We need a passive heat sink for the processor in our new 4U server, which we also sell as a pedestal lying on its side. Chassis fans push about 30 CFM (14 l/s) of 35 °C air through a duct that we'll shape to your part, so no fan of its own and nothing on it that wears out. The processor gives off 130 W and its lid has to stay under 70 °C. The fans can spare 60 Pa across the heat sink. We expect 50,000 a year.

It goes on an LGA2011 socket with the square frame: four M4 threaded posts on an 80 mm square, their tops 3.3 mm below the processor's lid, tightened to 1 N m. The lid wants 222 to 356 N in total, whatever the tolerances do. Stay within 140 mm above the lid, 55 mm from the socket's centre on every side, and 600 g. One snag: the fan tray lifts out right beside it. On that side, which is one of the two the air passes through, anything more than 20 mm above the lid has to stay within 25 mm of the socket's centre. A technician must be able to swap it in the rack with a No. 2 cross-head screwdriver, from above, with no loose parts to drop into the machine.

A heat-sink shop will build it. They can pay for dedicated tooling, but only one tool for each kind of piece they make, and there's no hand-fitting or force-setting on the line.

The designer's answer:

**Getting 130 W up into the air**

The lid may run 35 K above the incoming air, so I have 35 / 130 = 0.27 K/W from lid to air. The air itself takes up 16 W for each kelvin (14 l/s), so it leaves about 8 K warmer.

The simplest layout is a plate with tall fins standing on it. With air gaps near 1 mm the heat transfer is about 90 W/m²K, and a 0.3 mm aluminium fin 110 mm tall then works at only about 17%: the top barely warms. Thicker fins would cost mass and air passage. So I carry the heat up with heat pipes and thread thin fins onto them, parallel to the board. The pedestal puts the pipes on their side, so the wick must return the water without help from gravity. I choose sintered wicks.

A 6 mm pipe of this sort carries somewhat under 40 W. Three would have to take 43 W each, so I use four, at 33 W each. Each is a U with its middle in the base and two legs in the fins. In the base they lie 6.4 mm apart. In the stack the legs spread to 16 mm, in two rows about 65 mm apart. All bends are 15 mm in radius, 2.5 diameters. The slowest pipe to straighten does so 30.9 mm behind the contact face, so the first fin sits at 31 mm.

The fins are 100 x 70 mm, of 0.3 mm aluminium 1050. Copper fins would weigh about 1 kg. Pitch is a trade between surface and the fans' 60 Pa. At 1.4 mm the gap is 1.1 mm, the air runs at 2.25 m/s in it, and friction (12 x viscosity x depth x speed / gap²) is about 30 Pa. At 1.0 mm pitch the same sum gives 82 Pa. Fifty-seven fins give 0.76 m², which puts the pipes roughly 9 K above the inlet air. More fins would fit under 140 mm, but each adds nearly 6 g and the air side is already the small part of the budget.

**Making room for the fan tray**

A stack 70 mm deep, centred on the socket, would reach 35 mm toward the tray, where I have 25. Cutting it to 50 mm would give up 29% of the surface. I shift it 14.4 mm the other way instead, so it ends 20.6 mm from the centre on the tray side and 49.4 mm on the other. The first pipe rises straight; the others lean 25, 44 and 59° to reach their places. That makes four different pipes, but they are bought bent, so the shop needs no tool for them.

The shift puts two of the four screws under the stack. I pierce every fin with two 7.5 mm holes in line with them, wide enough for a 6 mm blade. The last U is narrower, with legs at 31.8 mm instead of 32.5. This leaves 1.3 mm of fin between hole and collar, where 32.5 would leave 0.7.

**Base and bracket**

The base is copper, 35 x 34.5 x 4 mm, with 1.95 mm left under the grooves. Copper takes solder bare; aluminium would need plating first. It is blanked from strip and milled. Charged pipes swell much above 140 °C, so the solder is tin-bismuth.

Something must pull this base down from four posts 80 mm apart. I use one X-shaped bracket, die-cast in A380, whose hub bridges the pipes and traps them against the base. At 50,000 a year the die is justified, and it gives ribs, pockets and four staking pins in one piece. The arms are 7 mm thick at the hub and 3.7 mm at the bosses. Two are scalloped where the most leaning pipe passes behind them. The pins are staked in steps 1.5 mm below the contact face, so their heads never touch the lid.

**Holding 222 to 356 N without setting it**

A plain M4 screw at 1 N m pulls about 1 / (0.2 x 0.004) = 1,250 N, far too much. Each screw therefore has a shoulder that lands on its post, and a spring under its head sets the force. Four springs may vary by 134 N in all. If I allow ±0.85 mm for the height stack, the rate must stay below 134 / (4 x 1.7) = 20 N/mm. Wire of 1.1 mm, 7.5 mm outside, with 4.25 active coils gives 13.4 N/mm.

The spring is 14.95 mm free and 10.5 mm fitted, and the screw travels another 1.2 mm to its post. I estimate that an arm gives 0.25 mm, which leaves 5.4 x 13.4 = 72 N a corner, 289 N in all, the middle of the allowed range. Over the height stack that becomes 246 to 332 N. I specify the springs' force to ±5% at their working length of 9.55 mm, so the total stays between 0.95 x 246 = 234 N and 1.05 x 332 = 349 N. Springs 0.25 mm shorter would start from 233 N, and 5% weak they would leave 0.95 x 233 = 221 N, just too little.

A steel cup in each boss seats the spring. Its lip bears on a ledge and a knurl holds it in the bore. A clip on the screw, in a recess in the cup's nose, keeps the screw captive.

Set down loose, the heat sink stands on its screw tips, 1.8 mm above the lid. A pair run home first then travels 3.0 mm, the full thread. The stroke is 3.2 mm, at which the spring is 7.3 mm long against 6.9 mm solid.

**Building it from the bracket outward**

1. Press the cups into the bosses from the fins' side.
2. Drop the pipes in between the arms, most leaning first, with a jig holding the legs on the fins' pattern.
3. Put the base on its pins, stake, solder, then skim the contact face flat.
4. Fit springs, screws and clips while they can still be reached.
5. Press the fins on one at a time. One progressive die makes them all. Their collars are 0.08 mm tight on the legs, and folded flanges lock each fin to the one before. The flanges are on the short sides, out of the air's way.
6. Stick on the 24 mm square phase-change pad.

Pipes, screws, clips and pads are bought.

**Against the brief**

- Lid under 70 °C: to be tested. I expect about 0.2 K/W, so about 61 °C.
- Pressure drop under 60 Pa: to be tested. Friction is 30 Pa; the pipe legs add to it.
- Working on its side: to be tested, at full heat.
- Height: met, 124 mm over the pipe ends, of 140.
- Reach from the centre: met, 50 mm at most, of 55.
- Fan tray: met. The stack reaches 20.6 mm of the 25, and the screw heads beyond it stand under 14 mm above the lid, where 20 is allowed.
- Mass: met at about 500 g against 600, of which the fins are about 320 g and the pipes 108 g.
- Posts: met, with four M4 screws on an 80 mm square, whose shoulders reach the posts' tops 3.3 mm below the lid.
- Clamp force: to be tested. The height stack and the springs' ±5% together give 234 to 349 N, within the 222 to 356 N allowed, but that rests on the ±0.85 mm I allowed, which needs a tolerance sum, and on my estimate of the arm's flex, which needs measuring. It also leaves out what the springs lose over years of heat. Just over 5% would take the low end under 222 N, so that loss must be worked out before release.
- Swap from above, nothing loose: met with the fan tray lifted out, but the two covered screws need a blade of 120 mm or more.
- No fan, nothing that wears: met, as no part moves in service.
- One tool for each kind of piece, no fitting or force-setting: met. Bracket and fins have a die each, the base a blanking tool and the cups a heading tool; the springs are coiled. Shoulder and spring set the force.

Weak spots that stay open:

- The springs work hard: 8 x 72 x 6.4 / (π x 1.1³) = 882 MPa in service and about 1,255 MPa at full stroke. They must be preset, after plating and baking.
- If one pair is run home while the other is undone, a corner sees 7.45 x 13.4 = 100 N, and on the undone pair it pushes the cups off their ledges, against the knurls. The screws should be started all four and run in crosswise. The knurls' hold must still be proved above 100 N; if they slip, they need a tighter press.
- The shoulder bears on a ring only 5 mm over 4 mm: 1,250 N on 7.1 mm² is 177 MPa, and about 335 MPa if the post has a 4.5 mm chamfer. Please tell me the posts' steel and chamfer: if they would yield, the shoulder must be wider.
- The fins grip the pipes without solder, so the heat path depends on the collar fit staying tight. That has to be tested over heat cycles.

design.py (build123d, millimetres) builds the pieces and their assembly, and ends with product, the parts list, where each made piece names the folder of its shop programs. Its other words: bodies: what moves as one, the first standing still; joins: how the copies of a body hold; joints: a tree, each at 0 in the pose drawn; stops: copies that meet at the end of a range; springs: their two ends; order: each copy with the way it comes from, and how far; show: about six seconds of the product at work; set: formed after fitting; hosted: borne by the machine named in part_of; part_of: the larger machine; yearly: how many are made in a year; spec: the ratings, loads, sizes and flows of such a product; aside: pushed off its place meanwhile; tools: tool points with their payload.

FILE: design.py
"""Passive tower heat sink with four heat pipes for an LGA2011 socket; it stands on its pipe ends, base up."""
import math

from build123d import *

SCREW_PITCH = 80                # LGA2011 square loading frame: four M4 x 0.7 posts
POST_DROP = 3.3                 # LGA2011: the posts' tops lie so far under the processor's lid
WATTS = 130                     # the processor's heat
HEIGHT = 124                    # pipe ends to contact face

# Base
BASE_X, BASE_Y, BASE_T, BASE_R = 35, 34.5, 4, 0.5
STEP_W, STEP_H = 3.5, 1.5       # keeps the staked pins behind the contact face
PIN_X, PIN_Y = 30, BASE_Y - STEP_W
PIN_D, PIN_HEAD, PIN_CAP = 2.1, 2.7, 0.2    # staked, a pin fills hole and countersink and keeps a low cap
PASTE, PASTE_T = 24, 0.2

# Heat pipes, bought bent: a shell with wick and water, drawn solid
PIPE_D, PIPE_PITCH, BEND_R = 6, 6.4, 15
SOLDER_D = PIPE_D + 0.1         # the grooves, with room for solder
PIPE_DEPTH = 5                  # contact face to the pipes' axes
LEG_X = (32.5, 32.5, 32.5, 31.8)    # the last U is narrower: it nests in its neighbour and clears the screwdriver's way
LEG_PITCH = 16
LEANS = (0, 25, 44, 59)         # each U leans further toward the stack's far edge
SHORT = (0, 0, 0, 4)            # the longest pipe ends short of the others
PINCH_L, PINCH_NECK, PINCH_T, PINCH_TURN, END_R = 10, 4, 1.2, 45, 1
PIPE_Y = [(1.5 - i) * PIPE_PITCH for i in range(4)]
LEG_Y = [PIPE_Y[0] - i * LEG_PITCH for i in range(4)]

# Fin stack
FIN_X, FIN_Y, FIN_T, FIN_PITCH, FIN_COUNT = 100, 70, 0.3, 1.4, 57
FIN_DEPTH = 31                  # contact face to the nearest fin
COLLAR_D = PIPE_D - 0.08        # the collars are pressed onto the legs and grip them without solder
STACK_Y = sum(LEG_Y) / 4        # the stack is centred on the legs
ZIP_Y, ZIP_W, LOCK_W, LOCK_SLIT = (-23.2, 19), 7.4, 1.4, 0.4
NOTCH_Y, NOTCH_W, NOTCH_DEPTH, NOTCH_R = 26.2, 1.8, 2, 0.8
NICK_Y, NICK = (-14.6, 10), 0.4
DRIVER_HOLE = 7.5               # in line with each of the two covered screws; passes a No. 2 screwdriver or a 1/4 inch bit

# Bracket
ARM_W, ARM_T, HUB_T = 12.2, 3.7, 7
SLOPE_FROM, SLOPE_TO, SLOPE_R = 30, 49.5, 20    # along the arm
WEB_R, ROOT_R, CORNER_R, EDGE_R = 10, 8, 1, 0.6
ROOT_Y = 14                     # the arms' roots flare away from the tunnel, clear of the pipes' bends
TUNNEL_W, TUNNEL_H = 25.8, 3.5  # the pipes lie in shallow saddles in its roof
DRAFT, CORE_DRAFT = 2, 6
BOSS_D, BOSS_H, BOSS_R = 11.4, 4, 0.3
PIPE_GAP = 1.3                  # two arms are scalloped where the last pipe passes behind them
BORE_D, SEAT_D, SEAT_DEPTH = 9.3, 10.2, 1   # the cup's bore, H7 for its knurl, and the seat of its lip
POCKET_W, POCKET_Y, POCKET_R, POCKET_TIP_R, FLOOR_R = 7.2, 16.7, 3, 2, 0.8
POCKET = ((0, 0, 34.3), (-4, 0.7, 30.5))            # mouth and floor: z, inset, end along the arm
CHANNEL = ((-2, 5, 36, 50), (-7.5, 7.8, 30, 50.6))    # floor and mouth: z, width, start and end along the arm
CHANNEL_R = 2

# Cup, spring, screw and clip
CUP_D, CUP_L, CUP_R = BORE_D - 0.1, 9, 0.2
CUP_BORE, CUP_FLOOR, CUP_HOLE, CUP_RECESS = 7.9, 0.6, 5.3, 1
LIP_D, LIP_T = SEAT_D - 0.2, 0.8
KNURL_D, KNURL_L = BORE_D + 0.08, 2     # a straight knurl under the lip bites into the boss
SPRING_D, WIRE, COILS, SPRING_FREE, SPRING_L = 7.5, 1.1, 4.25, 14.95, 10.5  # 13 N/mm, force held to +-5%
HEAD_D, HEAD_H, SHANK_D, SHOULDER_L, THREAD_D, THREAD_L, BREAK = 7.5, 3, 5, 1, 4, 3, 0.4   # a short tip and a thin head leave the spring its stroke
STROKE = 3.2                    # more than the thread, so that a screw can be home while the others stand undone on their posts
DISH_D, DISH_DEPTH = 5.4, 0.3   # leads the screwdriver into the recess
CROSS_D, CROSS_W, CROSS_DEPTH = 4.6, 1, 2.4     # No. 2 cross recess
CLIP_D, CLIP_GROOVE, CLIP_T, CLIP_GAP, CLIP_FLARE = 7, 3.2, 0.6, 2.7, 15    # DIN 6799
GROOVE_W = CLIP_T + 0.05
THREAD_PITCH = 0.7

# Heights in the product
SEAT_Z = HEIGHT - BASE_T
PIPE_Z = HEIGHT - PIPE_DEPTH
STACK_Z = HEIGHT - FIN_DEPTH
CUP_Z = SEAT_Z - ARM_T + SEAT_DEPTH - LIP_T
CLIP_Z = CUP_Z + CUP_L - CUP_RECESS
HEAD_Z = CLIP_Z - CUP_FLOOR - SPRING_L
THREAD_FROM = CLIP_Z - HEAD_Z + CLIP_T + SHOULDER_L
# Until the shoulder lands on its post and the pad has melted out. The arms give 0.25, and each spring then presses with 72 N:
# 246 to 332 N in all over a height stack of +-0.85, where LGA2011 asks for 222 to 356
TRAVEL = round(HEIGHT + POST_DROP - HEAD_Z - THREAD_FROM, 2)

ON_AXIS = (Align.CENTER, Align.CENTER, Align.MIN)
CORNERS = [(sx * SCREW_PITCH / 2, sy * SCREW_PITCH / 2) for sx, sy in ((1, 1), (-1, -1), (-1, 1), (1, -1))]
PINS = [(sx * PIN_X / 2, sy * PIN_Y / 2) for sx in (-1, 1) for sy in (-1, 1)]
LEGS = [(side * x, y - STACK_Y) for side in (-1, 1) for x, y in zip(LEG_X, LEG_Y)]
DRIVER_HOLES = [(x, y - STACK_Y) for x, y in CORNERS if y < 0]
# A zipper is a lock tongue between two flanges; the die forms the tongue's hooks, which are not drawn
ZIP_SPANS = [(y + a, y + b) for y in ZIP_Y for a, b in (
    (-ZIP_W / 2, -LOCK_W / 2 - LOCK_SLIT), (-LOCK_W / 2, LOCK_W / 2), (LOCK_W / 2 + LOCK_SLIT, ZIP_W / 2))]


def pipe_beds():
    """The four round beds of the pipes, from the face where base and bracket meet."""
    with BuildPart() as beds:
        with BuildSketch(Plane.YZ):
            with Locations(*[(y, PIPE_Z - SEAT_Z) for y in PIPE_Y]):
                Circle(SOLDER_D / 2)
        extrude(amount=BASE_X, both=True)
    return beds.part


def make_base():
    beds = pipe_beds()
    with BuildPart() as base:
        with BuildSketch():
            RectangleRounded(BASE_X, BASE_Y, BASE_R)
        extrude(amount=BASE_T)
        with BuildSketch(Plane.XY.offset(BASE_T)):
            with GridLocations(0, PIN_Y, 1, 2):
                Rectangle(BASE_X, STEP_W)
        extrude(amount=-STEP_H, mode=Mode.SUBTRACT)
        add(beds, mode=Mode.SUBTRACT)
        with Locations(*[(x, y, BASE_T - STEP_H) for x, y in PINS]):
            CounterSinkHole(PIN_D / 2, PIN_HEAD / 2, counter_sink_angle=90)
    return base.part


def make_paste():
    with BuildPart() as paste:
        Box(PASTE, PASTE, PASTE_T, align=ON_AXIS)
    return paste.part


def pipe_path(i):
    """From the middle of the base: straight, a quarter turn in the leaning plane, straight, upright, and down the leg."""
    lean, shift = math.radians(LEANS[i]), PIPE_Y[i] - LEG_Y[i]
    way = Vector(0, -math.sin(lean), -math.cos(lean))
    run = (shift - BEND_R * (1 - math.cos(lean))) / math.sin(lean) if lean else BEND_R
    start, corner = Vector(LEG_X[i] - BEND_R, 0, 0), Vector(LEG_X[i], 0, 0)
    knee = corner + way * run
    leg = Vector(LEG_X[i], -shift, knee.Z - BEND_R * math.sin(lean))
    with BuildLine() as path:
        Line((0, 0, 0), start)
        TangentArc(start, corner + way * BEND_R, tangent=(1, 0, 0))
        if lean:
            Line(corner + way * BEND_R, knee)
            TangentArc(knee, leg, tangent=way)
        Line(leg, (LEG_X[i], -shift, SHORT[i] - PIPE_Z))
        mirror(about=Plane.YZ)
    return path.wire()


def make_heat_pipe(i):
    path = pipe_path(i)
    side = -1 if i % 2 else 1   # neighbours lie the opposite way round
    y, z = LEG_Y[i] - PIPE_Y[i], SHORT[i] - PIPE_Z
    with BuildPart() as pipe:
        with BuildSketch(Plane(path @ 0, z_dir=path % 0)):
            Circle(PIPE_D / 2)
        sweep(path=path)
        fillet(pipe.edges().group_by(Axis.Z)[0], END_R)     # both ends lead into the collars
        # The filling end is pinched flat and welded; the pinch's crescent is drawn as a plain blade
        with BuildSketch(Plane((side * LEG_X[i], y, z), x_dir=(0, 1, 0), z_dir=(1, 0, 0)).rotated((0, 0, PINCH_TURN))):
            with BuildLine():
                blade = Polyline((PIPE_D / 2 + BREAK, PINCH_L), (PIPE_D / 2 + BREAK, 0), (PINCH_T / 2, 0), (PINCH_T / 2, PINCH_L - PINCH_NECK))
                TangentArc(blade @ 1, blade @ 0, tangent=(0, 1))
            make_face()
            mirror(about=Plane.YZ)
        extrude(amount=PIPE_D, both=True, mode=Mode.SUBTRACT)
    return pipe.part


def fin_outline():
    """Corners (x, y, radius): each short edge has two nicks and a round-ended notch."""
    x, r = FIN_X / 2, NOTCH_W / 2
    edge = [(x, -FIN_Y / 2, 0)]
    for y in NICK_Y:
        edge += [(x, y - NICK, 0), (x - NICK, y, 0), (x, y + NICK, 0)]
    edge += [(x, NOTCH_Y - r, 0), (x - NOTCH_DEPTH, NOTCH_Y - r, NOTCH_R), (x - NOTCH_DEPTH, NOTCH_Y + r, NOTCH_R),
             (x, NOTCH_Y + r, 0), (x, FIN_Y / 2, 0)]
    return edge + [(-x, y, r) for x, y, r in reversed(edge)]


def make_fin_stack():
    """z = 0 is the face of the fin nearest the base."""
    with BuildSketch() as fin:
        Polygon(*[p[:2] for p in fin_outline()], align=None)
        fillet([v for v in fin.vertices() if math.isclose(abs(v.X), FIN_X / 2 - NOTCH_DEPTH)], NOTCH_R)
        with Locations(*LEGS):
            Circle(COLLAR_D / 2, mode=Mode.SUBTRACT)
        with Locations(*DRIVER_HOLES):
            Circle(DRIVER_HOLE / 2, mode=Mode.SUBTRACT)
    with BuildPart() as stack:
        extrude([Pos(Z=-i * FIN_PITCH) * fin.face() for i in range(FIN_COUNT)], FIN_T, dir=(0, 0, -1))
        # Collars reach from each fin to the next, away from the base, so that a leg enters at their flared root
        # The zipper flanges are folded the same way
        with BuildSketch():
            with Locations(*LEGS):
                Circle(COLLAR_D / 2 + FIN_T)
                Circle(COLLAR_D / 2, mode=Mode.SUBTRACT)
            for y0, y1 in ZIP_SPANS:
                with Locations((0, (y0 + y1) / 2)), GridLocations(FIN_X - FIN_T, 0, 2, 1):
                    Rectangle(FIN_T, y1 - y0)
        extrude(amount=-FIN_COUNT * FIN_PITCH)
    return stack.part


def pocket_outline(inset, end):
    """Two sides along the arm, its outer end across it, and the inner side along the base's edge."""
    y, far, side = POCKET_Y + inset, end / math.sqrt(2), (POCKET_W - 2 * inset) / math.sqrt(2)
    corners = (y + side, y), (far + side / 2, far - side / 2), (far - side / 2, far + side / 2)
    with BuildSketch() as outline:
        Polygon((y - side, y), *corners, align=None)
        fillet(outline.vertices().sort_by(Axis.X)[0], POCKET_TIP_R - inset)
        fillet([outline.vertices().sort_by_distance(at)[0] for at in corners], POCKET_R - 2 * inset)
    return outline.sketch


def bracket_quarter():
    """One arm with its share of the hub; z = 0 is the face that the base sits on."""
    end, side = SCREW_PITCH / 2, ARM_W / math.sqrt(2)
    left, right = (end - side / 2, end + side / 2), (end + side / 2, end - side / 2)
    web, root, corner = (BASE_Y / 2 - side, BASE_Y / 2), (ROOT_Y + side, ROOT_Y), (BASE_X / 2, TUNNEL_W / 2)
    pocket = [Pos(Z=z) * pocket_outline(inset, far) for z, inset, far in POCKET]
    with BuildPart() as arm:
        with BuildSketch() as plan:
            with BuildLine():
                Polyline(left, web, (-2, BASE_Y / 2), (-2, -2), (BASE_X / 2, -2), corner, root, right)
                TangentArc(right, left, tangent=(1, 1))
            make_face()
            for at, radius in ((web, WEB_R), (root, ROOT_R), (corner, CORNER_R)):
                fillet(plan.vertices().sort_by_distance(at)[0], radius)
        extrude(amount=-HUB_T, taper=DRAFT)
        # The arm thins from the hub to its boss
        with BuildSketch(Plane.XZ.rotated((0, 0, 45))) as profile:
            Polygon((-ARM_W, -HUB_T), (SLOPE_FROM, -HUB_T), (SLOPE_TO, -ARM_T), (SCREW_PITCH, -ARM_T), (SCREW_PITCH, 0), (-ARM_W, 0), align=None)
            fillet(profile.vertices().filter_by_position(Axis.X, SLOPE_FROM, SLOPE_TO), SLOPE_R)
        extrude(amount=BASE_X, both=True, mode=Mode.INTERSECT)
        back = arm.faces().filter_by(lambda face: face.normal_at().Z < -0.9).edges()
        fillet([edge for edge in back if back.count(edge) == 1], EDGE_R)
        with BuildSketch(), Locations((end, end)):
            Circle(BOSS_D / 2)
        extrude(amount=BOSS_H, taper=DRAFT)
        fillet(arm.edges(Select.LAST).group_by(Axis.Z)[0], BOSS_R)
        fillet(arm.edges().group_by(Axis.Z)[-1], EDGE_R)
        # Root pocket on the processor's side
        loft([outline.face() for outline in pocket], ruled=True, mode=Mode.SUBTRACT)
        fillet(arm.edges(Select.LAST).group_by(Axis.Z)[0], FLOOR_R)
        # Channel between two ribs on the fins' side; its ramp follows the pocket's
        for z, width, start, stop in CHANNEL:
            with BuildSketch(Plane.XY.rotated((0, 0, 45)).offset(z)), Locations(((start + stop) / 2, 0)):
                RectangleRounded(stop - start, width, CHANNEL_R)
        loft(ruled=True, mode=Mode.SUBTRACT)
        fillet(arm.edges(Select.LAST).group_by(Axis.Z)[-1], FLOOR_R)
        split(bisect_by=Plane.YZ)
        split(bisect_by=Plane.ZX)
    return arm.part


def bracket_star():
    quarter = bracket_quarter()
    with BuildPart() as star:
        add(quarter)
        mirror(about=Plane.YZ)
        mirror(about=Plane.XZ)
        with BuildSketch(Plane((0, PIPE_Y[-1], PIPE_Z - SEAT_Z)).rotated((-LEANS[-1], 0, 0))):
            with GridLocations(2 * LEG_X[-1], 0, 2, 1):
                Circle(PIPE_D / 2 + PIPE_GAP)
        extrude(amount=-2 * BEND_R, mode=Mode.SUBTRACT)
    return star.part


def pipe_tunnel():
    """The room under the hub, which bridges the pipes and traps them against the base."""
    beds = pipe_beds()
    with BuildPart() as tunnel:
        with BuildSketch(Plane.YZ) as section:
            Trapezoid(TUNNEL_W, TUNNEL_H, 90 - CORE_DRAFT, rotation=180, align=(Align.CENTER, Align.MIN))
            fillet(section.vertices().group_by(Axis.Y)[0], FLOOR_R)
        extrude(amount=BASE_X, both=True)
        add(beds)
    return tunnel.part


def make_bracket():
    star, tunnel, head = bracket_star(), pipe_tunnel(), (PIN_HEAD - PIN_D) / 2
    with BuildPart() as bracket:
        add(star)
        add(tunnel, mode=Mode.SUBTRACT)
        with Locations(*[Location((x, y, -ARM_T), (180, 0, 0)) for x, y in CORNERS]):
            CounterBoreHole(BORE_D / 2, SEAT_D / 2, SEAT_DEPTH)
        # Four pins, staked into the base's countersinks
        with Locations(*PINS):
            Cylinder(PIN_D / 2, BASE_T - STEP_H, align=ON_AXIS)
            with Locations((0, 0, BASE_T - STEP_H - head)):
                Cone(PIN_D / 2, PIN_HEAD / 2, head, align=ON_AXIS)
            with Locations((0, 0, BASE_T - STEP_H)):
                Cylinder(PIN_HEAD / 2, PIN_CAP, align=ON_AXIS)
    return bracket.part


def make_cup():
    """The spring's steel seat; z = 0 is the lip's rim."""
    with BuildPart() as cup:
        for d, length in ((LIP_D, LIP_T), (KNURL_D, LIP_T + KNURL_L), (CUP_D, CUP_L)):
            Cylinder(d / 2, length, align=ON_AXIS)
        Hole(CUP_HOLE / 2)
        Cylinder(CUP_BORE / 2, CUP_L - CUP_RECESS - CUP_FLOOR, align=ON_AXIS, mode=Mode.SUBTRACT)
        with Locations((0, 0, CUP_L)):
            Hole(CUP_BORE / 2, CUP_RECESS)
        fillet(cup.edges().filter_by(GeomType.CIRCLE).filter_by(lambda rim: round(2 * rim.radius, 2) == CUP_BORE)
               + cup.edges().group_by(Axis.Z)[-1], CUP_R)
    return cup.part


def make_spring():
    with BuildPart() as spring:
        Cylinder(SPRING_D / 2, SPRING_L, align=ON_AXIS)
        Hole(SPRING_D / 2 - WIRE)
    return spring.part


def make_screw():
    """Origin under the head; the shank points to +z."""
    groove = THREAD_FROM - SHOULDER_L - GROOVE_W
    with BuildPart() as screw:
        z = -HEAD_H
        for d, length in ((HEAD_D, HEAD_H), (SHANK_D, groove), (CLIP_GROOVE, GROOVE_W), (SHANK_D, SHOULDER_L), (THREAD_D, THREAD_L)):
            with Locations((0, 0, z)):
                Cylinder(d / 2, length, align=ON_AXIS)
            z += length
        rims = screw.edges().filter_by(GeomType.CIRCLE).sort_by(Axis.Z)
        chamfer([rims[0], rims[-1]], BREAK)
        with Locations((0, 0, -HEAD_H)):
            Cone(DISH_D / 2, DISH_D / 2 - 2 * DISH_DEPTH, DISH_DEPTH, align=ON_AXIS, mode=Mode.SUBTRACT)
        for plane in (Plane.XZ, Plane.YZ):
            with BuildSketch(plane):
                Polygon((-CROSS_D / 2, -HEAD_H), (CROSS_D / 2, -HEAD_H), (CROSS_W, CROSS_DEPTH - HEAD_H), (-CROSS_W, CROSS_DEPTH - HEAD_H), align=None)
            extrude(amount=CROSS_W / 2, both=True, mode=Mode.SUBTRACT)
    return screw.part


def make_clip():
    with BuildPart() as clip:
        with BuildSketch():
            Circle(CLIP_D / 2)
            Circle(CLIP_GROOVE / 2, mode=Mode.SUBTRACT)
            with Locations((0, math.sqrt(CLIP_GROOVE ** 2 - CLIP_GAP ** 2) / 2)):
                Trapezoid(CLIP_GAP + 2 * CLIP_D * math.tan(math.radians(CLIP_FLARE)), CLIP_D, 90 - CLIP_FLARE,
                          rotation=180, align=(Align.CENTER, Align.MAX), mode=Mode.SUBTRACT)
        extrude(amount=CLIP_T)
    return clip.part


if __name__ == "__main__":
    bracket, base, paste, fin_stack = make_bracket(), make_base(), make_paste(), make_fin_stack()
    pipe_a, pipe_b, pipe_c, pipe_d = [make_heat_pipe(i) for i in range(4)]
    cup, spring, screw, clip = make_cup(), make_spring(), make_screw(), make_clip()
    assembly = Compound(children=[
        Location((0, 0, SEAT_Z)) * bracket,  # Bracket-1
        Location((0, 0, SEAT_Z)) * base,  # Base-1
        Location((0, 0, HEIGHT)) * paste,  # Thermal pad-1
        Location((0, PIPE_Y[0], PIPE_Z)) * pipe_a,  # Heat pipe A-1
        Location((0, PIPE_Y[1], PIPE_Z)) * pipe_b,  # Heat pipe B-1
        Location((0, PIPE_Y[2], PIPE_Z)) * pipe_c,  # Heat pipe C-1
        Location((0, PIPE_Y[3], PIPE_Z)) * pipe_d,  # Heat pipe D-1
        Location((0, STACK_Y, STACK_Z)) * fin_stack,  # Fin stack-1
        *[Location((x, y, CUP_Z)) * cup for x, y in CORNERS],  # Cup
        *[Location((x, y, HEAD_Z)) * spring for x, y in CORNERS],  # Spring
        *[Location((x, y, HEAD_Z)) * screw for x, y in CORNERS],  # Shoulder screw
        *[Location((x, y, CLIP_Z)) * clip for x, y in CORNERS],  # Clip
    ])

PIPES = [f"Heat pipe {letter}" for letter in "ABCD"]
PIPE_L = [round(pipe_path(i).length) for i in range(4)]
SCREWS = list(enumerate(CORNERS, 1))
product = {
    "name": "Passive 4U heat-pipe CPU heat sink, LGA2011",
    "yearly": 50000,
    # In service it is bolted onto the board; processor and socket belong to the server and are left out
    "part_of": "server",
    "pieces": {
        "Bracket": {"folder": "bracket", "material": "aluminium A380", "finish": "aluminium", "set": True},
        "Base": {"folder": "base", "material": "copper", "finish": "copper"},
        "Fin stack": {"folder": "fin_stack", "material": "aluminium 1050-H14", "finish": "aluminium"},
        "Cup": {"folder": "cup", "material": "cold-heading steel C10C", "finish": "blackened steel"},
        "Spring": {"folder": "spring", "material": "spring steel", "finish": "nickel"},
        **{name: {"bought": f"heat pipe {PIPE_D} x {length}, sintered wick, bent", "material": "copper", "finish": "copper", "grams": round(0.09 * length)}
           for name, length in zip(PIPES, PIPE_L)},
        "Shoulder screw": {"bought": "captive heat sink shoulder screw M4, A2-70, cross recess", "material": "stainless steel 304", "finish": "stainless steel", "hosted": True,
                           "threads": [{"male": True, "d": THREAD_D, "pitch": THREAD_PITCH, "from": [0, 0, THREAD_FROM], "to": [0, 0, THREAD_FROM + THREAD_L]}]},
        "Clip": {"bought": "DIN6799 3.2", "finish": "zinc steel"},
        "Thermal pad": {"bought": f"phase-change thermal pad {PASTE} x {PASTE} x {PASTE_T}", "material": "silicone", "finish": "#a9b4c4 plastic", "grams": 0.3},
    },
    "bodies": {"frame": ["Bracket-1"], **{f"screw {n}": [f"Shoulder screw-{n}", f"Clip-{n}"] for n, _ in SCREWS}},
    "joins": [
        ["Bracket-1", "Base-1", "stake"],
        # Tin-bismuth solder, in the oven
        *[[f"{pipe}-1", "Base-1", "solder"] for pipe in PIPES],
        *[[f"{pipe}-1", "Fin stack-1", "press"] for pipe in PIPES],
        ["Thermal pad-1", "Base-1", "glue"],    # it sticks by its own tack
        *[[f"Cup-{n}", "Bracket-1", "press"] for n, _ in SCREWS],
        *[[f"Clip-{n}", f"Shoulder screw-{n}", "snap"] for n, _ in SCREWS],
    ],
    # Each screw also turns: its thread draws it into the socket's post, where it is torqued to 1 N m; only its travel is given
    "joints": [{"name": f"tighten {n}", "type": "slide", "on": "frame", "moves": f"screw {n}", "at": [x, y, HEAD_Z], "axis": [0, 0, 1],
                "range": [0, STROKE]} for n, (x, y) in SCREWS],
    # The clip is the outer stop and the socket's post the inner; off the board the head passes into the cup until the preset spring closes
    "stops": [{"joint": f"tighten {n}", "at": 0, "between": [f"Clip-{n}", f"Cup-{n}"]} for n, _ in SCREWS],
    "springs": [{"copy": f"Spring-{n}", "from": [f"screw {n}", [x, y, HEAD_Z]], "to": ["frame", [x, y, HEAD_Z + SPRING_L]]} for n, (x, y) in SCREWS],

    "order": [
        {"put": ["Bracket-1"]},
        {"put": [f"Cup-{n}" for n, _ in SCREWS], "from": [0, 0, -1], "travel": 15},
        # Each pipe drops in between the arms and slides home along its lean
        *[{"put": [f"{PIPES[i]}-1"], "path": [[0, slide, slide / math.tan(math.radians(LEANS[i]))], [0, 0, HEIGHT]]}
          for i, slide in ((3, 23), (2, 15), (1, 8))],
        {"put": [f"{PIPES[0]}-1"], "from": [0, 0, 1], "travel": HEIGHT + 30},
        # The base is staked, soldered with the legs held upright in a jig, and then skimmed
        {"put": ["Base-1"], "from": [0, 0, 1], "travel": 20},
        {"put": [f"Spring-{n}" for n, _ in SCREWS], "from": [0, 0, -1], "travel": 15},
        {"put": [f"Shoulder screw-{n}" for n, _ in SCREWS], "from": [0, 0, -1], "travel": 20},
        # Each screw is pushed in on its spring until the groove is clear of the cup's nose
        *[{"put": [f"Clip-{n}"], "path": [[0, 0, TRAVEL], [0, -12, 0]], "aside": {f"Shoulder screw-{n}": [0, 0, TRAVEL]}} for n, _ in SCREWS],
        # With the pipes' bends clamped in a jig, the fins are pressed on one at a time, each locking into the one before;
        # they are drawn as one stack
        {"put": ["Fin stack-1"], "from": [0, 0, -1], "travel": 100},
        {"put": ["Thermal pad-1"], "from": [0, 0, 1], "travel": 15},
    ],

    "show": [*[{"move": {f"tighten {n}": THREAD_L}, "seconds": 1.2} for n in (1, 2)],
             *[{"move": {f"tighten {n}": at for n, _ in SCREWS}, "seconds": 1.8} for at in (TRAVEL, 0)]],
    "spec": {
        "size": [FIN_X, None, None],
        "watts": WATTS,
        "grams": 500,
        "mates": [["Bracket-1", f"holes {SCREW_PITCH}"], ["Shoulder screw-1", "M4"]],
        "swap": {"pull": [0, 0, -1], "grip": "Fin stack-1", "tools": True, "undo": [f"Shoulder screw-{n}" for n, _ in SCREWS]},
        "air": {"in": [0, -1, 0], "watts": WATTS, "rise": 10, "m_s": 1.8, "inlet": 35},   # 30 CFM from the chassis, ducted onto the stack
    },
}
